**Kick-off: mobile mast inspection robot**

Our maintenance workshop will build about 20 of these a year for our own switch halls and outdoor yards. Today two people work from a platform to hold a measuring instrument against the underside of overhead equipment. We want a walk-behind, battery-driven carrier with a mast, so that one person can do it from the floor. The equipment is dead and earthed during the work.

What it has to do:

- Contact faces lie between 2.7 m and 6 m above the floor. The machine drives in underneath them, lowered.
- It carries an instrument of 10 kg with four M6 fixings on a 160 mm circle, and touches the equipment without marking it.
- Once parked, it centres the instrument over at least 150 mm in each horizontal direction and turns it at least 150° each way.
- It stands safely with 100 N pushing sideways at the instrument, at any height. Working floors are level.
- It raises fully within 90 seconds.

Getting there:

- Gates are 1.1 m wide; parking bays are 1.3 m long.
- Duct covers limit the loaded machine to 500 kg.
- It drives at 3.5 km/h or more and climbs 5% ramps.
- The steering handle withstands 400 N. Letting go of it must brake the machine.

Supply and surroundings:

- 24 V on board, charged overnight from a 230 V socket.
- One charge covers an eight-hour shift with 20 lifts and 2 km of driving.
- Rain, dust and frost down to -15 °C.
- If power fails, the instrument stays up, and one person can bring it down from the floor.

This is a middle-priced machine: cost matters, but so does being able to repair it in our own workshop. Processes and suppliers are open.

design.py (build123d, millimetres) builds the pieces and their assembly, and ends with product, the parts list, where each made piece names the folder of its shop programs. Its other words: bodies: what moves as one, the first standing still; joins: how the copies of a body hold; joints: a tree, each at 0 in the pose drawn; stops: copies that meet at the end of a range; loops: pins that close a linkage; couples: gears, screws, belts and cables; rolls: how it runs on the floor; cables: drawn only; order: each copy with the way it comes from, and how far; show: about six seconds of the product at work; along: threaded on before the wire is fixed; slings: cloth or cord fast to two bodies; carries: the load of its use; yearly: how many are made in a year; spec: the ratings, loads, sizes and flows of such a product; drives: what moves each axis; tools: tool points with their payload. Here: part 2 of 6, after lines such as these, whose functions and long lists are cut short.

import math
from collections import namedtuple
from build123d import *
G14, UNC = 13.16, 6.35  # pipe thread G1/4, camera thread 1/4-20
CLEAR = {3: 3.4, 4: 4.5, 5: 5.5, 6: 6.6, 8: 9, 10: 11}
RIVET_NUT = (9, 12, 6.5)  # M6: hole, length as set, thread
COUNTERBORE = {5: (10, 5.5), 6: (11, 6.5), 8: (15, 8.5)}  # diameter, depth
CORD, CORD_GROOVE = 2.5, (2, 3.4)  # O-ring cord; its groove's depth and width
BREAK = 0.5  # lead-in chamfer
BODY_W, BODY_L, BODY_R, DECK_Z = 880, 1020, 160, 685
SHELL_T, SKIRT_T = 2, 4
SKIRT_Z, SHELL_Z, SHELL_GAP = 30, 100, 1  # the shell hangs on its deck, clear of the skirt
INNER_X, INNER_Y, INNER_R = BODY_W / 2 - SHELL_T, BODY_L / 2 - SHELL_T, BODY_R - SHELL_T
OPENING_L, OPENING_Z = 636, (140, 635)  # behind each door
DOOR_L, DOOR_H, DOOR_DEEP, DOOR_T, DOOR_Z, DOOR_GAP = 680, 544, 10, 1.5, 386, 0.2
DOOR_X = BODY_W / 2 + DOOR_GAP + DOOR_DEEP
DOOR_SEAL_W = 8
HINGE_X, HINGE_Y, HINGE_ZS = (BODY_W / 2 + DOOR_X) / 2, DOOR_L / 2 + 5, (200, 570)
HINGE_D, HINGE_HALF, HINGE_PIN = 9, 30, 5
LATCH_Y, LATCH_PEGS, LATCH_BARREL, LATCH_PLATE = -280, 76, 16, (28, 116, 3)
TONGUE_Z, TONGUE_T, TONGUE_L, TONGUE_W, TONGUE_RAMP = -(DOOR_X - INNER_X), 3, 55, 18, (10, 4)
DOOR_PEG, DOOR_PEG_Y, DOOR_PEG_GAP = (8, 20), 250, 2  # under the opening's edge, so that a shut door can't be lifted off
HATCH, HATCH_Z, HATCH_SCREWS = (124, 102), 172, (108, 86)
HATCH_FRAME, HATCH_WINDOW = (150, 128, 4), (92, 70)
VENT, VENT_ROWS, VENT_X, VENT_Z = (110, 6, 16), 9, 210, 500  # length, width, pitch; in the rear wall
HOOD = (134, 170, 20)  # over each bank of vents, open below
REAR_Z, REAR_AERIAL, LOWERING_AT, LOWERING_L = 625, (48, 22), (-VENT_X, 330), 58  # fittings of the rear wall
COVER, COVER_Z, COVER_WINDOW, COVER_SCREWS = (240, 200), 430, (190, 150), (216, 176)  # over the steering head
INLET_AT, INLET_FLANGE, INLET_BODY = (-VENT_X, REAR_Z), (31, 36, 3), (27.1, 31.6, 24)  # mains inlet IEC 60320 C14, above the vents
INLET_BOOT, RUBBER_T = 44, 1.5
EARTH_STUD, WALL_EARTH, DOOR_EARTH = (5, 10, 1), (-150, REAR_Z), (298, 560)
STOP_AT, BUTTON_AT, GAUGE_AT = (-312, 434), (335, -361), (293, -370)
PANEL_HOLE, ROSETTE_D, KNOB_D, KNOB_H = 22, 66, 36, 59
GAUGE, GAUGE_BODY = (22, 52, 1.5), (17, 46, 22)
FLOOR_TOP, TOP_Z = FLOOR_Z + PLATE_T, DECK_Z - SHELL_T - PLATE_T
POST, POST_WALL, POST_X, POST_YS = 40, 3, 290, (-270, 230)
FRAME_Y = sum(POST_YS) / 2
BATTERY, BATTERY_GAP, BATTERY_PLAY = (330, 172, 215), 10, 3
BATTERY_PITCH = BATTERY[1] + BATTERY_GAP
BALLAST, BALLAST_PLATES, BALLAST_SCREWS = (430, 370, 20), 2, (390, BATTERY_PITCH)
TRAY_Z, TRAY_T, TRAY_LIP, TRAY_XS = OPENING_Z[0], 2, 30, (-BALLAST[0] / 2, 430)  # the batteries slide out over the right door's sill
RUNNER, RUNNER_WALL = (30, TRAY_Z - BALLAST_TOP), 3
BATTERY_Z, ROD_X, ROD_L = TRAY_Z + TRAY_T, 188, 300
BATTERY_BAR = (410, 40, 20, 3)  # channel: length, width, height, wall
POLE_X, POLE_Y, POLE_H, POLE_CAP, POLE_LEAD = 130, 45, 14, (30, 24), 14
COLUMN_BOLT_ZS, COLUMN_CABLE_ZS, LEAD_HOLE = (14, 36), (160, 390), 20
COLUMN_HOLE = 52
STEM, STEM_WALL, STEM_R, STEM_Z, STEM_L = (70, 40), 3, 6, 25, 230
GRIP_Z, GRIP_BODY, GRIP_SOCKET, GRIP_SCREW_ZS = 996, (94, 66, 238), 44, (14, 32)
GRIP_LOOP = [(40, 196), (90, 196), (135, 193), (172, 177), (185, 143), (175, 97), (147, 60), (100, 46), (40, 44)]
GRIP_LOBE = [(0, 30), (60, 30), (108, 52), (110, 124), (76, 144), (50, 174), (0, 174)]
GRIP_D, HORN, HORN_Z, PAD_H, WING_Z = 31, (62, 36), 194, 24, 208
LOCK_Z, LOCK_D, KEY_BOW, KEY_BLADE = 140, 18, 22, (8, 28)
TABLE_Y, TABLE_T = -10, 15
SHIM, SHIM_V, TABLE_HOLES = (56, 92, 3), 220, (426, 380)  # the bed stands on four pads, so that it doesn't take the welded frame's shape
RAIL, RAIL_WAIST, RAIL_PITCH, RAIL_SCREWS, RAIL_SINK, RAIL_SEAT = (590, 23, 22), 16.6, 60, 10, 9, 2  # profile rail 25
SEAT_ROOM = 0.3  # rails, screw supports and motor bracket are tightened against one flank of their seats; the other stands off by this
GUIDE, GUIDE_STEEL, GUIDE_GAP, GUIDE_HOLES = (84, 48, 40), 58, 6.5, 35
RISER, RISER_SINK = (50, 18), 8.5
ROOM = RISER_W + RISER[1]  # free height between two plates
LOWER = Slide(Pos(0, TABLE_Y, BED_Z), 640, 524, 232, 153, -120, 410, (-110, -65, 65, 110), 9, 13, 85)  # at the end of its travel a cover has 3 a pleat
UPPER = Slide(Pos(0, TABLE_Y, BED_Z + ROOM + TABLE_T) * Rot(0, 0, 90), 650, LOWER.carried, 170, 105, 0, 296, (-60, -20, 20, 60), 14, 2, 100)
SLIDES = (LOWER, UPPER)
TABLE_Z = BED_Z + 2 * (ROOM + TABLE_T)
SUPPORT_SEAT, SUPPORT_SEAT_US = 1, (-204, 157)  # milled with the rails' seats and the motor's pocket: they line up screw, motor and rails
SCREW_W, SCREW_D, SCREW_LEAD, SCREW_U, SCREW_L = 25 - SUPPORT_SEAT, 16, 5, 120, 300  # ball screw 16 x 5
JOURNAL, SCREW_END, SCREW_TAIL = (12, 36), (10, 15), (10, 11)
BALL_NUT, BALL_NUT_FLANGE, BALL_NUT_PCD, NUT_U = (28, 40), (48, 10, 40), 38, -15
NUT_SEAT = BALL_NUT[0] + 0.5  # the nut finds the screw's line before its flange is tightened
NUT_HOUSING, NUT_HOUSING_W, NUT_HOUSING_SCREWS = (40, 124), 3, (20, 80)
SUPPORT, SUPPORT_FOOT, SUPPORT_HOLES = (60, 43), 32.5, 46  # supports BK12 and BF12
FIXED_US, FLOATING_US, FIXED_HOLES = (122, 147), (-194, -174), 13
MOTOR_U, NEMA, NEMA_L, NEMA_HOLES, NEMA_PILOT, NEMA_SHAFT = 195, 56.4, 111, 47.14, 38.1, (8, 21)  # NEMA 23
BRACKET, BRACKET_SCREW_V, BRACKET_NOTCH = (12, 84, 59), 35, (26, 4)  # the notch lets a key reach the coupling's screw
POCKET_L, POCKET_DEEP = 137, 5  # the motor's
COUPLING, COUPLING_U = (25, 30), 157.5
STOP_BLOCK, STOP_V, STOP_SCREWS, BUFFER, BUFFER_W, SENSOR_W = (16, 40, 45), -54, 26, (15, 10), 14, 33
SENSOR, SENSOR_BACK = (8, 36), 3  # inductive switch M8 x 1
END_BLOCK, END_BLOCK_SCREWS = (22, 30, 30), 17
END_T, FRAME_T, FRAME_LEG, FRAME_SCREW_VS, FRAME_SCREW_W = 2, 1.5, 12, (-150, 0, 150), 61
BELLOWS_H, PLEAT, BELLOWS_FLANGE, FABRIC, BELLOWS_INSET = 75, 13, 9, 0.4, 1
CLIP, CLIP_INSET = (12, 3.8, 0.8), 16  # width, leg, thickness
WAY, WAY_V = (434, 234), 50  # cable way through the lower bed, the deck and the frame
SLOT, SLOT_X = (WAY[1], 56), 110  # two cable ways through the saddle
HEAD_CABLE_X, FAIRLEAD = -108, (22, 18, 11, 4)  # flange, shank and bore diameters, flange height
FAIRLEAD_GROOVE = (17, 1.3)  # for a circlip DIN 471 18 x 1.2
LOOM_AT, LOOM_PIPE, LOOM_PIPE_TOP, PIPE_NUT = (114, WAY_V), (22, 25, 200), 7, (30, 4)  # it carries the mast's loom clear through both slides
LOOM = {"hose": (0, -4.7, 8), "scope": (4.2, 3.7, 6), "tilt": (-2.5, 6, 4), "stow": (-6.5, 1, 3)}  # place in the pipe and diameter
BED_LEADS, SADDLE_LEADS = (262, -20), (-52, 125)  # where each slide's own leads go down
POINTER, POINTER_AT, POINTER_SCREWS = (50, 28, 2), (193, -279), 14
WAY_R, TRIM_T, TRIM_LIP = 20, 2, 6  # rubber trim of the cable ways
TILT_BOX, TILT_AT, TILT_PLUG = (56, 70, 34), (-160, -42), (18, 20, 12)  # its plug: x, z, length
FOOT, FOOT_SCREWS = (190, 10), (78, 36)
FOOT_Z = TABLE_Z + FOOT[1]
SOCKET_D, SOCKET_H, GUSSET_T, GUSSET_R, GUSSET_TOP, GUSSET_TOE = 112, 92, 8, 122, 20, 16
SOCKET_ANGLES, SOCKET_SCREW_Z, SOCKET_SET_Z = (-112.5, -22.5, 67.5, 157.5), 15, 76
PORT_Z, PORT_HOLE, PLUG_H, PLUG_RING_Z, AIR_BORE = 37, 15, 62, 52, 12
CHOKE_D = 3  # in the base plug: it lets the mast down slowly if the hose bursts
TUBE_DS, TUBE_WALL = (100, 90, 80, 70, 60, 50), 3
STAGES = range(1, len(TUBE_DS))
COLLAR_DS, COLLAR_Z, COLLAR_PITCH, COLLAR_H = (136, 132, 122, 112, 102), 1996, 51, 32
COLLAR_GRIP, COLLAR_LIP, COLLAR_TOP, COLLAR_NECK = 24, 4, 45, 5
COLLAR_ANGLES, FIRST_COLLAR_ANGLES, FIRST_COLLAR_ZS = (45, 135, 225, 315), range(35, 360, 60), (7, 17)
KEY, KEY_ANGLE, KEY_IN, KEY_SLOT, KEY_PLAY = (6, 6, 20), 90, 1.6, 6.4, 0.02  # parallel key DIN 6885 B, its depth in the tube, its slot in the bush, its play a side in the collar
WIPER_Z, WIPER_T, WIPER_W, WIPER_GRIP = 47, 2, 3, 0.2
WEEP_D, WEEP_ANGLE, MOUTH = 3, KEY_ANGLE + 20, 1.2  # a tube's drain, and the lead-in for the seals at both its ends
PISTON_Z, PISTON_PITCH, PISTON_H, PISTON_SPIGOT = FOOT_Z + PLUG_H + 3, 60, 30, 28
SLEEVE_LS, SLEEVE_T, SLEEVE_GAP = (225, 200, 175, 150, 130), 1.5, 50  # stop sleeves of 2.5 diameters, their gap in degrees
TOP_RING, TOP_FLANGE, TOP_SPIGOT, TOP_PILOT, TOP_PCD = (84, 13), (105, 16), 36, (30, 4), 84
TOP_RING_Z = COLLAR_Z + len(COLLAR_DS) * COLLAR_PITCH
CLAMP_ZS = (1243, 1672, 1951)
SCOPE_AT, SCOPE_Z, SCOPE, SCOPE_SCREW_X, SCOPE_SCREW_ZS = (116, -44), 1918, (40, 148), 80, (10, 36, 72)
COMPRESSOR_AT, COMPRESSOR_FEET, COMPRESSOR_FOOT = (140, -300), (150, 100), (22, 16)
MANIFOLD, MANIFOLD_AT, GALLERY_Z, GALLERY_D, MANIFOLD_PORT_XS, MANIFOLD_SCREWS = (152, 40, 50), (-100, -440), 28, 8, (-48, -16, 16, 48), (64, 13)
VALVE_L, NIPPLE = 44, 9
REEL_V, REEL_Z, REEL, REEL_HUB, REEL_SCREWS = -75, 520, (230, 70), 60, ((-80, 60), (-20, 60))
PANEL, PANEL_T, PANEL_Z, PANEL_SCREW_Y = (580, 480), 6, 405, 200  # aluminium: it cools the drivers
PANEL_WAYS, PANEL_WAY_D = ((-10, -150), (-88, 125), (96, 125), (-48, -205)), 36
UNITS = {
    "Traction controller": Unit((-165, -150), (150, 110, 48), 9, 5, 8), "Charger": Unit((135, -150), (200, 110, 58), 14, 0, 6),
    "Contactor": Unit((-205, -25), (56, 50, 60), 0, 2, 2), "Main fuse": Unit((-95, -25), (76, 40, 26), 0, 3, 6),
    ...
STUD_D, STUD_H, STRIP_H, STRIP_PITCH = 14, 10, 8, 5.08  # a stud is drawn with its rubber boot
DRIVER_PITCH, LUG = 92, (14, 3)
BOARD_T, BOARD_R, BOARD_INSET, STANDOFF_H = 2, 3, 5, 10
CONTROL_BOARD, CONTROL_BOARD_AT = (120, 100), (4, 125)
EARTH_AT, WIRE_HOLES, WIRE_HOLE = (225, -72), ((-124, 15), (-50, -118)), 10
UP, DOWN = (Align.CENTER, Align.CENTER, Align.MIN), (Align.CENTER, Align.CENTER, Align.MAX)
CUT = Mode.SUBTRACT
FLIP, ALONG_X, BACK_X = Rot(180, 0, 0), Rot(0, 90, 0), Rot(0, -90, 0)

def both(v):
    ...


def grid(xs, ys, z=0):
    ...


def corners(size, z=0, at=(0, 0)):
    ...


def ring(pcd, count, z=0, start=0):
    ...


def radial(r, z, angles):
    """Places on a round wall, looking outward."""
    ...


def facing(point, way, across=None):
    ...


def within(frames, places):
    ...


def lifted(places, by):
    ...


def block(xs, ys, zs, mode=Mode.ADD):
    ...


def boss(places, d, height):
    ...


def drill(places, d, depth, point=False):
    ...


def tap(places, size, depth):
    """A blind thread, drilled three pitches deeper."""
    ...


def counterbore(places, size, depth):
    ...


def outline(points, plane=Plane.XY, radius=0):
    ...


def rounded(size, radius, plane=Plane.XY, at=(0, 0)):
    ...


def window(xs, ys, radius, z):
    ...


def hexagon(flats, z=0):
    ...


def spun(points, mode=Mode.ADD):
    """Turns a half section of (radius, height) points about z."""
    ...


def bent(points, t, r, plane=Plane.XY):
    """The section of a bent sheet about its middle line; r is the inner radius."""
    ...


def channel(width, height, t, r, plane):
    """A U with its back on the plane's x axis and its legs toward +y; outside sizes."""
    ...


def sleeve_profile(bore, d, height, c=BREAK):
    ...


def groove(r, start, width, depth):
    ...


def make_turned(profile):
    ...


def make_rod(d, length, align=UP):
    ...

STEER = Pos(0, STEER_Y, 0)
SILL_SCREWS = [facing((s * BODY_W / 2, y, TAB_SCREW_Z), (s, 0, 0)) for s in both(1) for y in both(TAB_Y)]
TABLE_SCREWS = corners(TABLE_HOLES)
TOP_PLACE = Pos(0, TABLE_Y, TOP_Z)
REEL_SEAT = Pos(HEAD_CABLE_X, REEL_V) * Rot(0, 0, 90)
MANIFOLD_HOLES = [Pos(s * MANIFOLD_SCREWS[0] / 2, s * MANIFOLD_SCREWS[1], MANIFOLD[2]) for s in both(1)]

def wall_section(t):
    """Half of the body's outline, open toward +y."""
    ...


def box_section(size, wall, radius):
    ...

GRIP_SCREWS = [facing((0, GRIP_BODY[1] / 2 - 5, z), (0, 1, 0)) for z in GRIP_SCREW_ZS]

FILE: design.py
def make_tiller_head():
    w, deep, h = GRIP_BODY
    with BuildPart() as head:
        rows = [(0, w, deep - 8), (20, w, deep - 4), (120, w - 6, deep + 6), (200, w - 6, deep + 6), (h, w - 4, deep)]
        loft([rounded((x, y), 12, Plane.XY.offset(z)) for z, x, y in rows], ruled=True)
        lobes = GRIP_LOBE[1:-1] + [(-x, z) for x, z in GRIP_LOBE[-2:0:-1]]
        with BuildPart(mode=Mode.PRIVATE) as shoulders:
            extrude(outline(lobes, Plane.XZ, 12), 23, both=True)
            fillet(shoulders.faces().filter_by(Plane.XZ).edges(), 7)
        add(shoulders.part)
        for s in both(1):
            with BuildLine(mode=Mode.PRIVATE) as path:
                Spline(*[(s * x, 0, z) for x, z in GRIP_LOOP], tangents=((s, 0, 0), (-s, 0, 0)))
            with BuildSketch(Plane(path.line @ 0, z_dir=(s, 0, 0))):
                Circle(GRIP_D / 2)
            sweep(path=path.line)
        extrude(rounded((STEM[0] + 0.4, STEM[1] + 0.4), STEM_R), GRIP_SOCKET, mode=CUT)
        drill([Pos(0, 0, GRIP_SOCKET + 30)], 24, 30)
        drill(GRIP_SCREWS, CLEAR[6], 12)
        drill(lifted(GRIP_SCREWS, 10), COUNTERBORE[6][0], 10)
    return head.part


def make_belly_pad():
    with BuildPart() as pad:
        extrude(rounded((GRIP_BODY[0] - 2, GRIP_BODY[1] + 4), 12, Plane.XY.offset(GRIP_BODY[2])), PAD_H)
        fillet(pad.edges().group_by(Axis.Z)[-1], 10)
    return pad.part


def make_horn_key():
    with BuildPart() as key:
        extrude(rounded(HORN, 4, Plane.XZ.offset(GRIP_BODY[1] / 2 + 3), (0, HORN_Z)), 4)
        chamfer(key.edges().group_by(Axis.Y)[0], 1.5)
    return key.part


def make_tiller_keys():
    """The lock in the tiller head, its key, and the spare one on its ring."""
    face, bow = facing((0, -GRIP_BODY[1] / 2 - 3, LOCK_Z), (0, -1, 0), (1, 0, 0)), KEY_BOW / 2
    with BuildPart() as keys:
        boss([face], LOCK_D, 3)
        boss([face * Pos(-1, 0, bow) * ALONG_X], KEY_BOW, 2)
        with BuildSketch(Plane(face).offset(bow)):
            with Locations((0, -bow - 2)):
                Circle(8)
                Circle(6.5, mode=CUT)
            with Locations((0, -3 * bow + 3)):
                Circle(bow)
            with Locations((0, -4 * bow + 5)):
                Rectangle(*KEY_BLADE, align=(Align.CENTER, Align.MAX))
        extrude(amount=2)
    return keys.part


def make_throttle_wing():
    with BuildPart() as wing:
        x = GRIP_BODY[0] / 2 - 1.5
        boss([Pos(x, 0, WING_Z) * ALONG_X], 60, 17)
        extrude(outline([(x + 8, WING_Z + 8), (x + 20, WING_Z + 10), (x + 39, WING_Z + 24), (x + 39, WING_Z + 34), (x + 8, WING_Z + 34)], Plane.XZ, 3), 16, both=True)
        drill([Pos(x + 20, 0, GRIP_LOOP[0][1]) * ALONG_X], GRIP_D + 0.6, 20)
    return wing.part


# ================================================================ shell, doors and deck fittings
WALL_H = DECK_Z - SHELL_T - SHELL_Z
HATCH_PLACE = facing((0, -BODY_L / 2, HATCH_Z), (0, -1, 0), (1, 0, 0))
DOORS = [facing((s * DOOR_X, 0, DOOR_Z), (s, 0, 0), (0, -1, 0)) for s in both(1)]
LATCHES = [facing((s * DOOR_X, LATCH_Y, DOOR_Z + LATCH_PEGS / 2), (s, 0, 0), (0, s, 0)) for s in both(1)]
HINGES = [(s, Pos(s * HINGE_X, HINGE_Y, z)) for s in both(1) for z in HINGE_ZS]
REAR_AERIAL_PLACE, REAR_STOP, INLET, LOWERING_VALVE, COVER_PLACE, *HOODS = [facing((x, BODY_L / 2, z), (0, 1, 0), (-1, 0, 0)) for x, z in (
    (0, REAR_Z), (VENT_X, REAR_Z), INLET_AT, LOWERING_AT, (0, COVER_Z), (-VENT_X, VENT_Z), (VENT_X, VENT_Z))]
DOOR_PEGS = [facing((s * (DOOR_X - DOOR_T), DOOR_PEG_Y, OPENING_Z[1] - DOOR_PEG_GAP - DOOR_PEG[0] / 2), (-s, 0, 0)) for s in both(1)]
EARTHS = [*[facing((s * (DOOR_X - DOOR_T), *DOOR_EARTH), (-s, 0, 0)) for s in both(1)], facing((WALL_EARTH[0], INNER_Y, WALL_EARTH[1]), (0, -1, 0)),
          facing((-POST_X, POST_YS[1] + POST / 2, WALL_EARTH[1]), (0, 1, 0))]  # doors, shell, frame
STOP_KNOB, BUTTON = Pos(*STOP_AT, DECK_Z), Pos(*BUTTON_AT, DECK_Z)


def make_wall():
    with BuildPart() as wall:
        extrude(wall_section(SHELL_T), WALL_H, dir=(0, 0, 1))
        low, high = (z - SHELL_Z for z in OPENING_Z)
        extrude(rounded((OPENING_L, high - low), 12, Plane.YZ, (0, (low + high) / 2)), BODY_W, both=True, mode=CUT)
        drill(within(Pos(0, 0, -SHELL_Z), SILL_SCREWS[::2]), CLEAR[5] + 1.5, SHELL_T)
    return wall.part


def make_front_wall():
    with BuildPart() as wall:
        add(make_wall())
        extrude(rounded((HATCH[0] + 2, HATCH[1] + 2), 3, Plane.XZ.offset(INNER_Y), (0, HATCH_Z - SHELL_Z)), SHELL_T, mode=CUT)
    return wall.part


def make_rear_wall():
    with BuildPart() as wall:
        add(make_wall())
        with BuildSketch(Plane.XZ.offset(INNER_Y)):
            with Locations((0, VENT_Z - SHELL_Z)), GridLocations(2 * VENT_X, VENT[2], 2, VENT_ROWS):
                SlotOverall(*VENT[:2])
            with Locations((-INLET_AT[0], INLET_AT[1] - SHELL_Z)):
                RectangleRounded(INLET_BODY[0] + 0.4, INLET_BODY[1] + 0.4, 1)
            with Locations((0, REAR_Z - SHELL_Z), (-VENT_X, REAR_Z - SHELL_Z), (-LOWERING_AT[0], LOWERING_AT[1] - SHELL_Z)):
                Circle((PANEL_HOLE + 0.4) / 2)
            with Locations((0, COVER_Z - SHELL_Z)):
                RectangleRounded(*COVER_WINDOW, 12)
                with GridLocations(*COVER_SCREWS, 2, 2):
                    Circle(RIVET_NUT[0] / 2)
        extrude(amount=SHELL_T, mode=CUT)
    return wall.part


def make_deck():
    with BuildPart() as deck:
        extrude(rounded((BODY_W, BODY_L), BODY_R), -SHELL_T)
        extrude(rounded(WAY, WAY_R, at=(0, TABLE_Y + WAY_V)), -SHELL_T, mode=CUT)
        drill([Pos(0, TABLE_Y) * Pos(*BED_LEADS)], LEAD_HOLE, SHELL_T)
        extrude(rounded([v + 0.4 for v in GAUGE_BODY], 1, at=GAUGE_AT), -SHELL_T, mode=CUT)
        drill(within(Pos(0, TABLE_Y), TABLE_SCREWS), CLEAR[10] + 1, SHELL_T)
        drill([STEER], COLUMN_HOLE, SHELL_T)
        drill([Pos(*STOP_AT), Pos(*BUTTON_AT)], PANEL_HOLE + 0.4, SHELL_T)
    return deck.part


def make_hatch():
    with BuildPart() as hatch:
        extrude(rounded(HATCH, 2), -SHELL_T)
        drill(corners(HATCH_SCREWS), CLEAR[4], SHELL_T)
    return hatch.part


def make_hatch_frame():
    with BuildPart() as frame:
        extrude(rounded(HATCH_FRAME, 6), -HATCH_FRAME[2])
        extrude(rounded(HATCH_WINDOW, 8), -HATCH_FRAME[2], mode=CUT)
        drill(corners(HATCH_SCREWS), 4, HATCH_FRAME[2])
    return frame.part


def make_service_cover():
    with BuildPart() as cover:
        extrude(rounded(COVER, 10), SHELL_T)
        drill(corners(COVER_SCREWS, SHELL_T), CLEAR[6], SHELL_T)
    return cover.part


def make_pan(length, height, deep):
    with BuildPart() as pan:
        bend = 2 * DOOR_T
        extrude(channel(length, deep, DOOR_T, DOOR_T, Plane((0, 0, 0), (1, 0, 0), (0, 1, 0))), height / 2 - bend, both=True)
        extrude(channel(height, deep, DOOR_T, DOOR_T, Plane((0, 0, 0), (0, 1, 0), (-1, 0, 0))), length / 2 - bend, both=True)
        with Locations(*corners((length - bend, height - bend))):
            Box(bend + 2, bend + 2, deep, align=DOWN, mode=CUT)
    return pan.part


def make_vent_hood():
    width, height, deep = HOOD
    with BuildPart() as hood:
        with Locations((0, -deep / 2)):
            add(make_pan(width, height + deep, deep))
        block(both(width), (-height, -height / 2), (-deep, 0), CUT)
    return hood.part


def make_door():
    """A shallow pan; turned over, it serves on the other side."""
    with BuildPart() as door:
        add(make_pan(DOOR_L, DOOR_H, DOOR_DEEP))
        drill(grid([-LATCH_Y], both(LATCH_PEGS / 2)), LATCH_BARREL + 0.3, DOOR_T)
    return door.part


def make_door_peg():
    return make_rod(*DOOR_PEG)


def make_door_seal():
    # a strip 12 thick, drawn as the shut door squeezes it, by 28 %
    size, at = (OPENING_L + 1, OPENING_Z[1] - OPENING_Z[0] + 1), Plane.XY.offset(-DOOR_T)
    with BuildPart() as seal:
        extrude(rounded([v + 2 * DOOR_SEAL_W for v in size], 12 + DOOR_SEAL_W, at), DOOR_T - DOOR_DEEP - DOOR_GAP)
        extrude(rounded(size, 12, at), -DOOR_DEEP, mode=CUT)
    return seal.part


def make_earth_stud():
    d, length, flange = EARTH_STUD
    return make_turned([(0, 0), (d / 2 + 1, 0), (d / 2 + 1, flange), (d / 2, flange), (d / 2, length), (0, length)])


def make_hinge_half(reach, pin):
    """A weld-on bullet hinge; its weld edge points along +x."""
    with BuildPart() as half:
        r, way = HINGE_D / 2, -1 if pin else 1
        spun([(0, 0), (r, 0), (r, way * (HINGE_HALF - 4)), (1.5, way * HINGE_HALF), (0, way * HINGE_HALF)])
        block((0, reach), both(2.5), (0, way * (HINGE_HALF - 5)))
        Cylinder(HINGE_PIN / 2 + (0 if pin else 0.05), 16 if pin else 17, align=UP, mode=Mode.ADD if pin else CUT)
    return half.part


def make_latch_body():
    with BuildPart() as body:
        extrude(rounded(LATCH_PLATE, 6, at=(0, -LATCH_PEGS / 2)), LATCH_PLATE[2])
        boss([FLIP], LATCH_BARREL, -TONGUE_Z - 0.2)
        boss([Pos(0, -LATCH_PEGS) * FLIP], LATCH_BARREL, 4)
        drill([Pos(0, 0, LATCH_PLATE[2])], 10.1, 20)
    return body.part


def make_latch_handle():
    with BuildPart() as handle:
        top = LATCH_PLATE[2] + 0.1
        extrude(rounded((18, 100), 8, Plane.XY.offset(top), (0, -LATCH_PEGS / 2)), 4)
        boss([Pos(0, 0, top) * FLIP], 10, top - TONGUE_Z)
        block(both(3.5), both(3.5), (TONGUE_Z, TONGUE_Z - TONGUE_T + 0.2))
        drill([Pos(0, 0, TONGUE_Z - TONGUE_T) * FLIP], 4, 10)
    return handle.part


def make_latch_tongue():
    """Its ramps draw the door shut against the seal."""
    w, (run, rise) = TONGUE_W / 2, TONGUE_RAMP
    face = [(-w - run, -rise), (-w, 0), (w, 0), (w + run, -rise)]
    with BuildPart() as tongue:
        extrude(rounded((TONGUE_L + w, TONGUE_W), 6, at=((TONGUE_L - w) / 2, 0)), -TONGUE_T)
        extrude(outline(face + [(y, z - TONGUE_T) for y, z in face[::-1]], Plane.YZ.offset(TONGUE_L)), TONGUE_L / 2, dir=(-1, 0, 0))
        Box(7.05, 7.05, TONGUE_T, align=DOWN, mode=CUT)
    return tongue.part


def make_stop_knob():
    r, k = PANEL_HOLE / 2, KNOB_D / 2
    return make_turned([(0, -52), (r - 1, -52), (r - 1, -14), (r, -14), (r, 0), (r + 3, 0), (r + 2, 3), (4.5, 5), (4.5, KNOB_H - 28), (k - 3, KNOB_H - 17),
                        (k, KNOB_H - 12), (k, KNOB_H - 5), (k - 5, KNOB_H - 1), (0, KNOB_H)])


def make_key_switch():
    r, depth, height = PANEL_HOLE / 2, 32, 2.5
    with BuildPart() as switch:
        spun([(0, -depth), (r - 1, -depth), (r - 1, -12), (r, -12), (r, 0), (r + 2, 0), (r + 1, height), (r - 3, height), (r - 3, height - 0.5), (0, height - 0.5)])
        block(both(1), both(4), (-10, height), CUT)
    return switch.part


def make_snap_in(flange, body):
    """A unit that snaps into a window of the shell."""
    with BuildPart() as unit:
        extrude(rounded(flange, 3), flange[2])
        extrude(rounded(body, 1), -body[2])
        for s in both(1):  # the two barbs
            y = s * body[1] / 2
            extrude(outline([(y, -SHELL_T), (y + s * 0.8, -SHELL_T), (y, -SHELL_T - 6)], Plane.YZ), 4, both=True)
            block(both(5), (y - s * 1.2, y - s * 2.2), (-body[2], 0), CUT)
    return unit.part


def make_inlet():
    with BuildPart() as inlet:
        add(make_snap_in(INLET_FLANGE, INLET_BODY))
        face, deep = Plane.XY.offset(INLET_FLANGE[2]), 16.5
        extrude(outline([(-12.3, -3.8), (12.3, -3.8), (12.3, 7.8), (7.3, 12.8), (-7.3, 12.8), (-12.3, 7.8)], face), -deep, mode=CUT)
        with Locations(*[(x, y, INLET_FLANGE[2] - deep) for x, y in ((-7, 2.5), (0, 6.5), (7, 2.5))]):
            Box(2, 4, 15, align=UP)
        extrude(rounded((24, 8), 1, face, (0, -10)), -1, mode=CUT)  # the fuse drawer
    return inlet.part


def make_rubber_cup(size, depth, hole=0):
    """Stretched over a unit of that size."""
    with BuildPart() as cup:
        extrude(rounded([v + 2 * RUBBER_T for v in size], 3), depth + RUBBER_T)
        extrude(rounded([0.94 * v for v in size], 1), depth, mode=CUT)
        if hole:
            drill([Pos(0, 0, depth + RUBBER_T)], hole, RUBBER_T)
    return cup.part


def make_rear_aerial():
    (d, height), r = REAR_AERIAL, PANEL_HOLE / 2
    return make_turned([(0, -14), (r, -14), (r, 0), (d / 2, 0), (d / 2 - 1, height - 5), (d / 2 - 6, height), (0, height)])


def make_lowering_valve():
    r = PANEL_HOLE / 2
    return make_turned([(4.05, -LOWERING_L), (7, -LOWERING_L), (7, -44), (r - 1, -44), (r - 1, -14), (r, -14), (r, 0), (r + 3, 0), (r + 3, 10), (r, 10), (r, 7), (0, 7), (0, -44), (4.05, -44)])


# ================================================================ batteries, air and electrics
BATTERIES = [Pos(0, FRAME_Y + s * BATTERY_PITCH / 2, BATTERY_Z) * Rot(0, 0, 90 - 90 * s) for s in both(1)]
PANEL_FACE = facing((-POST_X - POST / 2 - PANEL_T, FRAME_Y, PANEL_Z), (-1, 0, 0), (0, -1, 0))
PANEL_SCREWS = corners((POST_YS[1] - POST_YS[0], 2 * PANEL_SCREW_Y))
MANIFOLD_ENDS = [Pos(s * MANIFOLD[0] / 2, 0, GALLERY_Z) * Rot(0, 0, 90 - 90 * s) for s in (1, -1)]
MANIFOLD_PORTS = grid(MANIFOLD_PORT_XS, [0], MANIFOLD[2])
COMPRESSOR_OUT, COMPRESSOR_IN, COMPRESSOR_TOP = Pos(-85, 0, 150) * BACK_X, facing((-55, 30, 150), (0, 1, 0)), Pos(-55, 0, 162)
REEL_PLACE = TOP_PLACE * REEL_SEAT
POLES = grid(both(POLE_X), [POLE_Y], BATTERY[2] + POLE_H)
LINK_START, MINUS_POLE, PLUS_POLE, LINK_END = within(BATTERIES, POLES)


def unit_places(name):
    x, y = UNITS[name].at
    return grid([x], (y, y + DRIVER_PITCH) if name == "Slide driver" else [y])


def unit_screws(name):
    return within(unit_places(name), grid(both(UNITS[name].size[0] / 2 + LUG[0] / 2), [0]))


def board_holes(size):
    return corners([v - 2 * BOARD_INSET for v in size])


UNIT_SCREWS = [p for name in UNITS for p in unit_screws(name)]
CONTROL_POSTS = within(Pos(*CONTROL_BOARD_AT), board_holes(CONTROL_BOARD))


def make_ballast():
    with BuildPart() as plate:
        extrude(rounded(BALLAST, 15), BALLAST[2])
        drill(corners(BALLAST_SCREWS, BALLAST[2]), CLEAR[10], BALLAST[2])
        drill(grid(both(ROD_X), [0], BALLAST[2]), 8, BALLAST[2])
    return plate.part


def make_tray_runner():
    with BuildPart() as runner:
        extrude(Plane.YZ.offset(TRAY_XS[0]) * box_section(RUNNER, RUNNER_WALL, 2 * RUNNER_WALL), TRAY_XS[1] - TRAY_XS[0], dir=(1, 0, 0))
        drill(grid(both(BALLAST_SCREWS[0] / 2), [0], RUNNER[1] / 2), CLEAR[10], RUNNER[1])
    return runner.part


def make_battery_tray():
    with BuildPart() as tray:
        width = BATTERY_PITCH + BATTERY[1] + 2 * (BATTERY_PLAY + TRAY_T)
        extrude(channel(width, TRAY_LIP, TRAY_T, TRAY_T, Plane.YZ.offset(TRAY_XS[0])), TRAY_XS[1] - TRAY_XS[0], dir=(1, 0, 0))
        drill(corners(BALLAST_SCREWS, TRAY_T), CLEAR[10], TRAY_T)
        drill(grid(both(ROD_X), [0], TRAY_T), CLEAR[8], TRAY_T)
    return tray.part


def make_battery_stop():
    x, z = BATTERY[0] / 2 + BATTERY_PLAY + TRAY_T / 2, TRAY_T / 2
    with BuildPart() as stop:
        extrude(bent([(x, TRAY_LIP), (x, z), (BALLAST[0] / 2, z)], TRAY_T, TRAY_T, Plane.XZ), BATTERY[1] - 2 * TRAY_T, both=True)
        drill(corners(BALLAST_SCREWS, TRAY_T)[2:], CLEAR[10], TRAY_T)
        drill([Pos(ROD_X, 0, TRAY_T)], CLEAR[8], TRAY_T)
    return stop.part


def make_battery():
    with BuildPart() as battery:
        extrude(rounded(BATTERY, 6), BATTERY[2])
        chamfer(battery.edges().group_by(Axis.Z)[0], 2)
        extrude(rounded((200, 30), 6, Plane.XY.offset(BATTERY[2]), (0, POLE_Y)), 4)
        boss(lifted(POLES, -POLE_H), 18, POLE_H)
        drill(POLES, 8, 12)
    return battery.part


def make_pole_cap(corner):
    """A cable lug or a fuse, screwed to a pole under its insulating cap."""
    width, height = POLE_CAP
    with BuildPart() as cap:
        extrude(rounded((width, width), corner), height)
        fillet(cap.edges().group_by(Axis.Z)[-1], 2)
        Cylinder(4, 10, align=DOWN)
    return cap.part


def make_battery_bar():
    length, width, height, wall = BATTERY_BAR
    with BuildPart() as bar:
        block(both(length / 2), both(width / 2), (0, height))
        block(both(length / 2), both(width / 2 - wall), (wall, height), CUT)
        drill(grid(both(ROD_X), [0], wall), CLEAR[8], wall)
    return bar.part


def make_panel():
    with BuildPart() as panel:
        extrude(rounded(PANEL, 8), -PANEL_T)
        drill(PANEL_SCREWS, CLEAR[6], PANEL_T)
        drill([Pos(*at) for at in PANEL_WAYS], PANEL_WAY_D, PANEL_T)
        drill(UNIT_SCREWS + [Pos(*EARTH_AT)], 4, PANEL_T)
        drill(CONTROL_POSTS, 3, PANEL_T)
    return panel.part


def unit_studs(name):
    _, (length, width, height), _, studs, _ = UNITS[name]
    return grid([(k - (studs - 1) / 2) * length / (studs + 0.5) for k in range(studs)], [8 - width / 2], height)


def unit_ways(name):
    _, (_, width, height), _, _, ways = UNITS[name]
    return grid([(k - (ways - 1) / 2) * STRIP_PITCH for k in range(ways)], [width / 2 - 9], height + STRIP_H)


def make_unit(name):
    """A cased unit with two lugs."""
    _, (length, width, height), fins, studs, ways = UNITS[name]
    with BuildPart() as unit:
        extrude(rounded((length + 2 * LUG[0], min(width, 24)), 4), LUG[1])
        extrude(rounded((length, width), 3), height)
        drill(grid(both(length / 2 + LUG[0] / 2), [0], LUG[1]), CLEAR[4], LUG[1])
        if fins:
            with Locations((0, 0, height)), GridLocations(length / (fins + 1), 1, fins, 1):
                Box(length / (fins + 1) * 0.6, width - 36, 8, align=DOWN, mode=CUT)
        if studs:
            boss(unit_studs(name), STUD_D, STUD_H)
        if ways:
            block(both(ways * STRIP_PITCH / 2 + 1), (width / 2 - 14, width / 2 - 4), (height, height + STRIP_H))
            drill(unit_ways(name), 3, 4)
        else:  # the isolator's handle
            boss([Pos(0, 8, height)], 32, 8)
            extrude(rounded((44, 10), 4, Plane.XY.offset(height + 8), (0, 8)), 16)
    return unit.part


def make_board(size):
    with BuildPart() as board:
        extrude(rounded(size, BOARD_R), BOARD_T)
        drill(lifted(board_holes(size), BOARD_T), 3.2, BOARD_T)
    return board.part


def make_compressor():
    with BuildPart() as compressor:
        base = COMPRESSOR_FOOT[1]
        extrude(rounded([v + 26 for v in COMPRESSOR_FEET], 10, Plane.XY.offset(base)), 4)
        block((-80, 70), both(22), (base, 40))
        boss([Pos(-25, 0, 66) * ALONG_X], 78, 130)
        boss([Pos(-88, 0, 66) * ALONG_X], 86, 64)
        boss([Pos(-55, 0, 66)], 46, 72)
        boss([Pos(-55, 0, 112 + 7 * k) for k in range(4)], 62, 3)
        extrude(rounded((60, 60), 8, Plane.XY.offset(138), (-55, 0)), 24)
        drill(corners(COMPRESSOR_FEET, base + 4), CLEAR[6], 4)
        drill([COMPRESSOR_OUT, COMPRESSOR_IN, COMPRESSOR_TOP], G14, NIPPLE + 3)
    return compressor.part


def make_fitting(d, length, bore=6, through=True):
    """An air part with a G1/4 stud below z = 0, a hexagon and a round body."""
    with BuildPart() as fitting:
        Cylinder(G14 / 2, NIPPLE, align=DOWN)
        extrude(hexagon(17), 7)
        boss([Pos(0, 0, 7)], d, length - 7)
        drill([Pos(0, 0, -NIPPLE) * FLIP], bore, NIPPLE + length - (0 if through else 4))
    return fitting.part


def make_manifold():
    with BuildPart() as manifold:
        Box(*MANIFOLD, align=UP)
        ends = [p * ALONG_X for p in MANIFOLD_ENDS]
        drill(ends, GALLERY_D, MANIFOLD[0] / 2)
        drill(MANIFOLD_PORTS, GALLERY_D, MANIFOLD[2] - GALLERY_Z)
        tap(ends + MANIFOLD_PORTS, G14, NIPPLE + 2)
        drill(MANIFOLD_HOLES, CLEAR[6], MANIFOLD[2])
    return manifold.part


def make_valve():
    """A 2/2 solenoid valve along +x, with a stud at one end and a port at the other."""
    with BuildPart() as valve:
        boss([Pos(-NIPPLE, 0, 0) * ALONG_X], G14, NIPPLE)
        block((0, VALVE_L), both(12), both(12))
        boss([Pos(VALVE_L / 2, 0, 12)], 12, 46)
        extrude(rounded((30, 28), 5, Plane.XY.offset(16), (VALVE_L / 2, 0)), 36)
        block((VALVE_L / 2 - 10, VALVE_L / 2 + 10), (14, 36), (22, 46))
        drill([Pos(VALVE_L, 0, 0) * ALONG_X], G14, NIPPLE + 2)
        drill([Pos(VALVE_L, 0, 0) * ALONG_X], 6, VALVE_L + NIPPLE)
    return valve.part


def make_reel():
    """Spring reel with slip ring and length encoder, hanging from its foot."""
    (d, width), z = REEL, REEL_Z - TOP_Z
    (x0, y), (x1, _) = REEL_SCREWS
    with BuildPart() as reel:
        axis = facing((0, -width / 2, z), (0, 1, 0))
        boss([axis], d - 40, width)
        boss(lifted([axis], 0) + lifted([axis], width - 4), d, 4)
        boss([axis], 70, width + REEL_HUB)
        extrude(outline([(-34, z - 10), (30, z), (x1 + 16, 0), (x0 - 16, 0)], Plane.XZ.offset(-width / 2 - 9)), 5, dir=(0, -1, 0))
        block((x0 - 16, x1 + 16), (width / 2 + 4, y + 16), (-5, 0))
        drill([Pos(*at) for at in REEL_SCREWS], CLEAR[8], 5)
    return reel.part


# ================================================================ slides
def rails(s):
    return grid([0], both(s.rail_v), -RAIL_SEAT)


def guides(s):
    return within(rails(s), grid(both(s.guide_u), [0]))


def screw_axis(s, u):
    """On the ball screw, looking toward the motor; the nut's flats lie level."""
    return facing((u, s.screw_v, SCREW_W), (1, 0, 0), (0, 1, 0))


def ends(u, v=0):
    """Both ends of a slide, each with +x looking outward."""
    return [Pos(0, v) * Rot(0, 0, a) * Pos(u, 0, 0) for a in (180, 0)]


def end_blocks(s):
    return within(ends(s.length / 2), grid([0], both(s.rail_v)))

def stop_blocks(s):
    reach = NUT_HOUSING[0] / 2 + s.travel + BUFFER[1]
    return within(Pos(NUT_U - NUT_HOUSING[0] / 2, 0), ends(reach, s.screw_v + STOP_V))


def drive_line(s):
    return [Pos(0, s.screw_v)]


def bellows_half(s):
    return s.width / 2 - BELLOWS_INSET


def bellows_length(s):
    return (s.length - s.carried) / 2 - FRAME_T


def riser_screws(s):
    return grid(s.riser_us, both(s.rail_v))


def frame_screws(s):
    return within(ends(s.carried / 2), [Pos(0, v, FRAME_SCREW_W) * ALONG_X for v in FRAME_SCREW_VS])


def clips(s, u):
    return within(ends(u), grid([0], (*both(bellows_half(s) - CLIP_INSET), 0), BELLOWS_H))


def on_slides(where, places=(Pos(),)):
    """The same places on both slides, the lower one first."""
    return [s.frame * f * p for s in SLIDES for f in where(s) for p in places]


RAIL_HOLES = grid([(k - (RAIL_SCREWS - 1) / 2) * RAIL_PITCH for k in range(RAIL_SCREWS)], [0])
GUIDE_SCREWS = corners((GUIDE_HOLES, GUIDE_HOLES))
FIXED_SCREWS = corners((FIXED_HOLES, SUPPORT_HOLES), -SUPPORT_SEAT, (sum(FIXED_US) / 2, 0))
FLOATING_SCREWS = grid([sum(FLOATING_US) / 2], both(SUPPORT_HOLES / 2), -SUPPORT_SEAT)
BRACKET_SCREWS = grid([MOTOR_U - BRACKET[0] / 2], both(BRACKET_SCREW_V), -POCKET_DEEP)
HOUSING_TOP_SCREWS = corners(NUT_HOUSING_SCREWS, at=(NUT_U - NUT_HOUSING[0] / 2, 0))
END_BLOCK_HOLES = grid([-END_BLOCK[0] / 2], both(END_BLOCK_SCREWS / 2))
END_PLATE_SCREW = Pos(0, 0, END_BLOCK[2] / 2) * ALONG_X
STOP_BLOCK_HOLES = grid([STOP_BLOCK[0] / 2], both(STOP_SCREWS / 2))
NUT_SCREWS = ring(BALL_NUT_PCD, 4, 0, 45)
MOTOR_SCREWS = corners((NEMA_HOLES, NEMA_HOLES))
POCKET_U = MOTOR_U - BRACKET[0] - 9
FOOT_HOLES = grid(both(FOOT_SCREWS[0]), both(FOOT_SCREWS[1])) + grid(both(FOOT_SCREWS[1]), both(FOOT_SCREWS[0]))
TILT_SCREWS = grid([TILT_AT[0]], [TILT_AT[1] + y for y in both(TILT_BOX[1] / 2 + 6)])
ACROSS = Rot(0, 0, -90)  # from the lower slide's frame into the saddle's
SLOTS = [Pos(0, SLOT_X), Pos(WAY_V, -SLOT_X)]
POINTER_HOLES = grid([0], both(POINTER_SCREWS / 2))


def seat_flanks(v, width):
    """The shoulder that lines a piece up, and the free flank."""
    return v - width / 2, v + width / 2 + SEAT_ROOM


def rail_seats(s):
    return [seat_flanks(v, RAIL[1]) for v in both(s.rail_v)]


def support_seat(s):
    return window(SUPPORT_SEAT_US, seat_flanks(s.screw_v, SUPPORT[0]), 8, 0)


def motor_pocket(s):
    return window((POCKET_U, POCKET_U + POCKET_L), seat_flanks(s.screw_v, BRACKET[1]), 8, 0)


def bed_features(s):
    """Seats, motor pocket and tapped holes of a slide's bed, whose top is z = 0."""
    for flanks in rail_seats(s):
        block(both(s.length / 2), flanks, (-RAIL_SEAT, 0), CUT)
    extrude(support_seat(s), -SUPPORT_SEAT, mode=CUT)
    extrude(motor_pocket(s), -POCKET_DEEP, mode=CUT)
    drill(within(rails(s), RAIL_HOLES) + within(drive_line(s), BRACKET_SCREWS), 6, TABLE_T)
    drill(within(drive_line(s), FIXED_SCREWS + FLOATING_SCREWS) + within(stop_blocks(s), STOP_BLOCK_HOLES) + within(end_blocks(s), END_BLOCK_HOLES), 5, TABLE_T)


def carried_features(s, turn):
    """Holes of the plate that slide s carries; turn brings the slide's frame into the plate's."""
    counterbore(within(turn, riser_screws(s)), 8, TABLE_T)
    counterbore(within(turn, within(drive_line(s), HOUSING_TOP_SCREWS)), 6, TABLE_T)
    tap(within(turn * Pos(0, 0, -ROOM - TABLE_T), frame_screws(s)), 4, 10)


def make_lower_bed():
    with BuildPart() as bed:
        Box(LOWER.length, LOWER.width, TABLE_T, align=DOWN)
        bed_features(LOWER)
        extrude(rounded(WAY, WAY_R, at=(0, WAY_V)), -TABLE_T, mode=CUT)
        drill([Pos(*BED_LEADS)], LEAD_HOLE, TABLE_T)
        drill(TABLE_SCREWS, CLEAR[10], TABLE_T)
    return bed.part


def make_saddle():
    with BuildPart() as saddle:
        Box(UPPER.length, UPPER.width, TABLE_T, align=DOWN)
        bed_features(UPPER)
        carried_features(LOWER, ACROSS)
        for slot in SLOTS:
            extrude(rounded(SLOT, WAY_R, Plane(slot)), -TABLE_T, mode=CUT)
        drill([ACROSS * Pos(*SADDLE_LEADS)], LEAD_HOLE, TABLE_T)
        drill(within(ACROSS * Pos(*POINTER_AT), POINTER_HOLES), 4, TABLE_T)
    return saddle.part


def make_mast_table():
    with BuildPart() as table:
        Box(UPPER.width, UPPER.carried, TABLE_T, align=DOWN)
        carried_features(UPPER, Rot(0, 0, 90))
        drill(FOOT_HOLES, 8, TABLE_T)
        drill(TILT_SCREWS, 4, TABLE_T)
        drill([Pos(HEAD_CABLE_X, 0)], FAIRLEAD[1], TABLE_T)
        drill([Pos(*LOOM_AT)], LOOM_PIPE[1] + 0.5, TABLE_T)
    return table.part


def make_table_shim():
    with BuildPart() as shim:
        extrude(rounded(SHIM, 3, at=(0, SHIM_V - TABLE_HOLES[1] / 2)), SHIM[2])
        drill([Pos(0, 0, SHIM[2])], CLEAR[10], SHIM[2])
    return shim.part


def make_slide_pointer():
    length, width, t = POINTER
    with BuildPart() as pointer:
        half = [(-7, width / 2), (12, width / 2), (length - 7, width / 4)]
        extrude(outline([(x, -y) for x, y in half] + half[::-1], radius=3), t)
        drill(lifted(POINTER_HOLES, t), CLEAR[4], t)
    return pointer.part


def rail_section(play):
    w, n, h = RAIL[1] / 2 + play, RAIL_WAIST / 2 + play, RAIL[2]
    half = [(w, -play), (w, 0.45 * h), (n, 0.58 * h), (n, 0.68 * h), (w, 0.8 * h), (w, h + play)]
    return outline(half + [(-v, z) for v, z in half[::-1]], Plane.YZ)


def make_rail():
    with BuildPart() as rail:
        extrude(rail_section(0), RAIL[0] / 2, both=True)
        drill(lifted(RAIL_HOLES, RAIL[2]), 7, RAIL[2])
        drill(lifted(RAIL_HOLES, RAIL[2]), 11, RAIL_SINK)
    return rail.part


def make_guide_block():
    with BuildPart() as guide:
        block(both(GUIDE_STEEL / 2), both(GUIDE[1] / 2), (GUIDE_GAP, GUIDE[2]))
        block(both(GUIDE[0] / 2), both(GUIDE[1] / 2 - 0.7), (GUIDE_GAP, GUIDE[2] - 1.5))  # the return caps
        extrude(rail_section(0.05), GUIDE[0], both=True, mode=CUT)
        drill(lifted(GUIDE_SCREWS, GUIDE[2]), 6, 8)
        drill([facing((0, s * GUIDE[1] / 2, GUIDE[2] - 14), (0, s, 0)) for s in both(1)], 5, 3)
    return guide.part


def make_riser(s):
    with BuildPart() as riser:
        Box(2 * s.guide_u + GUIDE_STEEL, *RISER, align=UP)
        holes = within(grid(both(s.guide_u), [0], RISER[1]), GUIDE_SCREWS)
        drill(holes, CLEAR[6], RISER[1])
        drill(holes, COUNTERBORE[6][0], RISER_SINK)
        drill(grid(s.riser_us, [0], RISER[1]), 8, RISER[1])
    return riser.part


def make_ball_screw():
    (j, jl), (e, el), (t, tl), r = JOURNAL, SCREW_END, SCREW_TAIL, SCREW_D / 2
    return make_turned([(0, -SCREW_L - tl), (t / 2, -SCREW_L - tl), (t / 2, -SCREW_L), (r, -SCREW_L), (r, 0), (j / 2, 0), (j / 2, jl), (e / 2, jl), (e / 2, jl + el), (0, jl + el)])


def make_ball_nut():
    with BuildPart() as nut:
        d, thick, flats = BALL_NUT_FLANGE
        Cylinder(d / 2, thick, align=UP)
        Box(d, flats, thick, align=UP, mode=Mode.INTERSECT)
        Cylinder(BALL_NUT[0] / 2, BALL_NUT[1], align=DOWN)
        drill([Pos(0, 0, thick)], SCREW_D + 0.4, thick + BALL_NUT[1])
        drill(lifted(NUT_SCREWS + ring(BALL_NUT_PCD, 2), thick), CLEAR[5], thick)
    return nut.part


def make_nut_housing():
    with BuildPart() as housing:
        block((NUT_U - NUT_HOUSING[0], NUT_U), both(NUT_HOUSING[1] / 2), (NUT_HOUSING_W, ROOM))
        face = screw_axis(UPPER, NUT_U)
        drill([face], NUT_SEAT, NUT_HOUSING[0])
        tap(within(face, NUT_SCREWS), 5, 12)
        tap(lifted(HOUSING_TOP_SCREWS, ROOM), 6, 14)
    return housing.part


def make_support(us, holes, bore):
    with BuildPart() as support:
        block(us, both(SUPPORT[0] / 2), (-SUPPORT_SEAT, SUPPORT_FOOT - SUPPORT_SEAT))
        block(us, both(17), (-SUPPORT_SEAT, SUPPORT[1] - SUPPORT_SEAT))
        drill([screw_axis(UPPER, us[1])], bore, us[1] - us[0])
        drill(lifted(holes, SUPPORT_FOOT), CLEAR[5], SUPPORT_FOOT)
    return support.part


def make_fixed_bearing():
    """The inner rings of the angular-contact pair, with their spacers and lock nut."""
    with BuildPart() as bearing:
        nut = FIXED_US[1] - SCREW_U + 0.1
        Cylinder(9.95, nut, align=UP)
        extrude(hexagon(19, nut), JOURNAL[1] - nut)
        Cylinder(JOURNAL[0] / 2 - 0.01, JOURNAL[1], align=UP, mode=CUT)
    return bearing.part


def make_motor_bracket():
    with BuildPart() as bracket:
        block((MOTOR_U - BRACKET[0], MOTOR_U), both(BRACKET[1] / 2), (-POCKET_DEEP, BRACKET[2] - POCKET_DEEP))
        face = screw_axis(UPPER, MOTOR_U)
        drill([face], NEMA_PILOT + 0.1, BRACKET[0])
        block((MOTOR_U - BRACKET[0], MOTOR_U - BRACKET[0] + BRACKET_NOTCH[1]), both(BRACKET_NOTCH[0] / 2), (SCREW_W, BRACKET[2]), CUT)
        drill(within(face, MOTOR_SCREWS), 5, BRACKET[0])
        drill(lifted(BRACKET_SCREWS, BRACKET[2]), CLEAR[6], BRACKET[2])
        drill(lifted(BRACKET_SCREWS, BRACKET[2]), COUNTERBORE[6][0] - 0.5, 8)
    return bracket.part


def make_stepper():
    """Motor, brake and encoder, behind the flange on z = 0."""
    with BuildPart() as motor:
        extrude(rounded((NEMA, NEMA), 4), 5)
        with BuildSketch(Plane.XY.offset(5)):
            Rectangle(NEMA, NEMA)
            with Locations(*corners((NEMA, NEMA))):
                RectangleRounded(19.5, 19.5, 4.5, mode=CUT)
        extrude(amount=51)
        boss([Pos(0, 0, 56)], NEMA - 2, 35)
        boss([Pos(0, 0, 91)], NEMA - 10, NEMA_L - 91)
        Cylinder(NEMA_PILOT / 2, 1.6, align=DOWN)
        drill(lifted(MOTOR_SCREWS, 5), 5.1, 5)
        drill([Pos(0, 0, -1.6) * FLIP], NEMA_SHAFT[0] + 0.1, 12)
        drill([Pos(0, 0, 10) * FLIP], 34.4, 42)
    return motor.part


def make_stepper_rotor():
    d, length = NEMA_SHAFT
    with BuildPart() as rotor:
        spun([(0, -length), (d / 2, -length), (d / 2, 10.1), (17, 10.1), (17, 51.9), (0, 51.9)])
        block(both(d), (d / 2 - 0.5, d), (-length, 15 - length), CUT)
    return rotor.part


def make_coupling():
    d, length = COUPLING
    with BuildPart() as coupling:
        spun([(SCREW_END[0] / 2, 0), (d / 2, 0), *groove(d / 2, 11, 2, 4), *groove(d / 2, 17, 2, 4), (d / 2, length), (NEMA_SHAFT[0] / 2, length),
              (NEMA_SHAFT[0] / 2, length / 2), (SCREW_END[0] / 2, length / 2)])
        drill([Pos(8, d / 2, z) * Rot(-90, 0, 0) for z in (5, length - 5)], 5.5, 8)
    return coupling.part


def make_stop_block():
    with BuildPart() as stop:
        block((0, STOP_BLOCK[0]), both(STOP_BLOCK[1] / 2), (0, STOP_BLOCK[2]))
        drill([Pos(0, 0, BUFFER_W) * BACK_X], 5, STOP_BLOCK[0])
        drill([Pos(0, 0, SENSOR_W) * BACK_X], SENSOR[0], STOP_BLOCK[0])
        drill(lifted(STOP_BLOCK_HOLES, STOP_BLOCK[2]), CLEAR[5], STOP_BLOCK[2])
    return stop.part


def make_buffer():
    d, height = BUFFER
    return make_turned([(0, -10), (2.5, -10), (2.5, 0), (d / 2, 0), (d / 2, height - 2), (d / 2 - 2, height), (0, height)])


def make_end_block():
    with BuildPart() as end:
        block((-END_BLOCK[0], 0), both(END_BLOCK[1] / 2), (0, END_BLOCK[2]))
        drill([END_PLATE_SCREW], 6, END_BLOCK[0])
        drill(lifted(END_BLOCK_HOLES, END_BLOCK[2]), CLEAR[5], END_BLOCK[2])
    return end.part


def make_end_plate(s):
    with BuildPart() as plate:
        extrude(rounded((s.width, BELLOWS_H + s.apron), 2, Plane.YZ, (0, (BELLOWS_H - s.apron) / 2)), END_T)
        drill(within(grid([END_T], both(s.rail_v)), [END_PLATE_SCREW]), CLEAR[6], END_T)
    return plate.part


def portal(half, top, inner_half, inner_top, u=0, foot=1):
    """An upturned U across the slide."""
    return outline([(half, foot), (half, top), (-half, top), (-half, foot), (-inner_half, foot), (-inner_half, inner_top), (inner_half, inner_top), (inner_half, foot)], Plane.YZ.offset(u))


def make_bellows_frame(s):
    with BuildPart() as frame:
        extrude(portal(bellows_half(s), BELLOWS_H, bellows_half(s) - FRAME_LEG, ROOM, foot=GUIDE_GAP), FRAME_T, dir=(1, 0, 0))
        drill([Pos(FRAME_T, v, FRAME_SCREW_W) * ALONG_X for v in FRAME_SCREW_VS], CLEAR[4], FRAME_T)
    return frame.part


def make_bellows(s):
    """Pleated cover between two stiff flanges."""
    half, length, folds = bellows_half(s), bellows_length(s), 2 * s.pleats
    with BuildPart() as bellows:
        depths = [BELLOWS_FLANGE - FABRIC, *[0 if k % 2 else PLEAT - FABRIC for k in range(1, folds)], BELLOWS_FLANGE - FABRIC]
        loft([portal(half - d, BELLOWS_H - d, half - d - FABRIC, BELLOWS_H - d - FABRIC, 1 + (length - 2) * k / folds) for k, d in enumerate(depths)], ruled=True)
        for u in (0, length - 1):
            extrude(portal(half, BELLOWS_H, half - BELLOWS_FLANGE, BELLOWS_H - BELLOWS_FLANGE, u), 1, dir=(1, 0, 0))
    return bellows.part


def make_clip(grip):
    width, leg, t = CLIP
    with BuildPart() as clip:
        block(both(grip / 2 + t), both(width / 2), (-leg, t))
        block(both(grip / 2 - 0.02), both(width / 2), (-leg, 0), CUT)
    return clip.part


def fairlead_profile():
    (flange, shank, bore, high), (neck, width) = FAIRLEAD, FAIRLEAD_GROOVE
    r, end = shank / 2 + 0.04, -TABLE_T - 5
    return [(bore / 2 + 2, end), (r - BREAK, end), (r, end + BREAK), *groove(r, -TABLE_T - 0.1 - width, width, r - neck / 2), (r, 0), (flange / 2, 0), (flange / 2, high),
            (bore / 2 + 2, high), (bore / 2, high - 3), (bore / 2, end + 3)]


def make_fairlead():
    return make_turned(fairlead_profile())


def make_circlip():
    r = FAIRLEAD_GROOVE[0] / 2
    with BuildPart() as clip:
        Cylinder(r + 2.4, 1.2, align=UP)
        block(both(5.8), (0, -r - 3.4), (0, 1.2))
        Cylinder(r, 1.2, align=UP, mode=CUT)
        block(both(1.8), (0, -2 * r), (0, 1.2), CUT)
        drill(grid(both(3.8), [-r - 1.4], 1.2), 2, 1.2)
    return clip.part


def make_trim(size, depth):
    """Lines a cable way, so that what the slides drag through it meets no edge."""
    way = lambda out: rounded([v + 2 * out for v in size], WAY_R + out)
    with BuildPart() as trim:
        extrude(way(TRIM_LIP), TRIM_T)
        extrude(way(0), -depth)
        extrude(way(-TRIM_T), depth, both=True, mode=CUT)
    return trim.part


def make_loom_grommet():
    """Grips the hose and the leads, and keeps rain out of the pipe."""
    r, lip = LOOM_PIPE[0] / 2 + 0.8, LOOM_PIPE[1] / 2
    with BuildPart() as grommet:
        spun([(0, -12), (r - 1, -12), (r, -10), (r, 0), (lip, 0), (lip - 1, 3), (0, 3)])
        for x, y, d in LOOM.values():
            drill([Pos(x, y, 3)], d, 15)
    return grommet.part


def make_tilt_sensor():
    with BuildPart() as box:
        extrude(rounded(TILT_BOX, 5), TILT_BOX[2])
        chamfer(box.edges().group_by(Axis.Z)[-1], 3)
        extrude(rounded((20, TILT_BOX[1] + 24), 4), 3)
        boss([facing((TILT_PLUG[0], TILT_BOX[1] / 2 - 2, TILT_PLUG[1]), (0, 1, 0))], 13, TILT_PLUG[2] + 2)
        drill(within(Pos(-TILT_AT[0], -TILT_AT[1], 3), TILT_SCREWS), CLEAR[4], 3)
    return box.part


# ================================================================ mast; stage k runs in tube k - 1, under collar k
MAST = Pos(0, TABLE_Y, 0)
TABLE = Pos(0, TABLE_Y, TABLE_Z)
CLAMPS = [MAST * Pos(0, 0, z) for z in CLAMP_ZS]
SCOPE_PLACE = MAST * Pos(0, 0, SCOPE_Z)


def bore(k):
    return TUBE_DS[k] - 2 * TUBE_WALL


def collar_z(k):
    return COLLAR_Z + (k - 1) * COLLAR_PITCH


def piston_z(k):
    return PISTON_Z + (k - 1) * PISTON_PITCH


def tube_span(k):
    return piston_z(k) + PISTON_H if k else FOOT_Z, collar_z(k + 1) + COLLAR_GRIP if k < STAGES[-1] else TOP_RING_Z + TOP_RING[1]


def stroke(k):
    return collar_z(k) + COLLAR_GRIP - tube_span(k)[0] - SLEEVE_LS[k - 1]


def keyway_span(k):
    """Centres of the keyway's ends, from the tube's foot."""
    return SLEEVE_LS[k - 1] - 1, collar_z(k) + WIPER_Z + WIPER_T + 1 - tube_span(k)[0]


def collar_screws(k, r):
    angles, zs = (COLLAR_ANGLES, [COLLAR_GRIP / 2]) if k > 1 else (FIRST_COLLAR_ANGLES, FIRST_COLLAR_ZS)
    return [p for z in zs for p in radial(r, z, angles)]


def key_back(k):
    """From the mast's axis to the floor of the key's seat in collar k."""
    return TUBE_DS[k] / 2 - KEY_IN + KEY[1]


def at_height(z):
    return MAST * Pos(0, 0, z)


def make_foot_plate():
    with BuildPart() as plate:
        extrude(rounded((FOOT[0], FOOT[0]), 6), FOOT[1])
        drill(lifted(FOOT_HOLES, FOOT[1]), CLEAR[8], FOOT[1])
    return plate.part


def socket_profile():
    """Wide enough for what the welding does to it: the set screws plumb the mast, then epoxy fills the gap and carries the moment."""
    return sleeve_profile(TUBE_DS[0] + 0.4, SOCKET_D, SOCKET_H)


def make_foot_socket():
    with BuildPart() as socket:
        r = SOCKET_D / 2
        spun(socket_profile())
        drill(radial(r, SOCKET_SCREW_Z, SOCKET_ANGLES), CLEAR[6], 10)
        drill(radial(r, SOCKET_SET_Z, SOCKET_ANGLES), 6, 10)
        drill(radial(r, PORT_Z, [-90]), PORT_HOLE, 10)
    return socket.part


def make_gusset():
    with BuildPart() as gusset:
        r = SOCKET_D / 2
        points = [(r + 8, 0), (GUSSET_R, 0), (GUSSET_R, GUSSET_TOE), (r + GUSSET_TOP, SOCKET_H - 2), (r, SOCKET_H - 2), (r, 8)]
        extrude(outline(points, Plane.XZ), GUSSET_T / 2, both=True)
    return gusset.part


def plug_profile():
    r = bore(0) / 2 - 0.1
    return [(0, 0), (r - BREAK, 0), (r, BREAK), *groove(r, PLUG_RING_Z, CORD_GROOVE[1], CORD_GROOVE[0] - 0.1), (r, PLUG_H - 1), (r - 1, PLUG_H), (0, PLUG_H)]


def make_base_plug():
    with BuildPart() as plug:
        r = bore(0) / 2 - 0.1
        spun(plug_profile())
        drill([Pos(0, 0, PLUG_H)], AIR_BORE, PLUG_H - PORT_Z + 6, point=True)
        drill(radial(r, PORT_Z, [-90]), CHOKE_D, r)
        tap(radial(r, PORT_Z, [-90]), G14, NIPPLE + 3)
        tap(radial(r, SOCKET_SCREW_Z, SOCKET_ANGLES), 6, 13)
    return plug.part


AIR_PORT = at_height(FOOT_Z) * facing((0, -bore(0) / 2, PORT_Z), (0, -1, 0), (1, 0, 0))
ELBOW_OUT = Pos(0, 0, 24) * Rot(0, 0, -160) * ALONG_X


def make_air_elbow():
    with BuildPart() as elbow:
        boss([Pos(0, 0, -NIPPLE)], G14, NIPPLE + 11)
        extrude(hexagon(14, 11), 6)
        boss([Pos(0, 0, 17)], 14, 14)
        boss([ELBOW_OUT], 14, 18)
        drill([Pos(0, 0, -NIPPLE) * FLIP], 7, NIPPLE + 27)
        drill([ELBOW_OUT * Pos(0, 0, 18)], 8.1, 18)
    return elbow.part


def tube_profile(k):
    (low, high), r, inner = tube_span(k), TUBE_DS[k] / 2, bore(k) / 2
    return [(inner + MOUTH, 0), (r, 0), (r, high - low), (inner + MOUTH, high - low), (inner, high - low - MOUTH), (inner, MOUTH)]
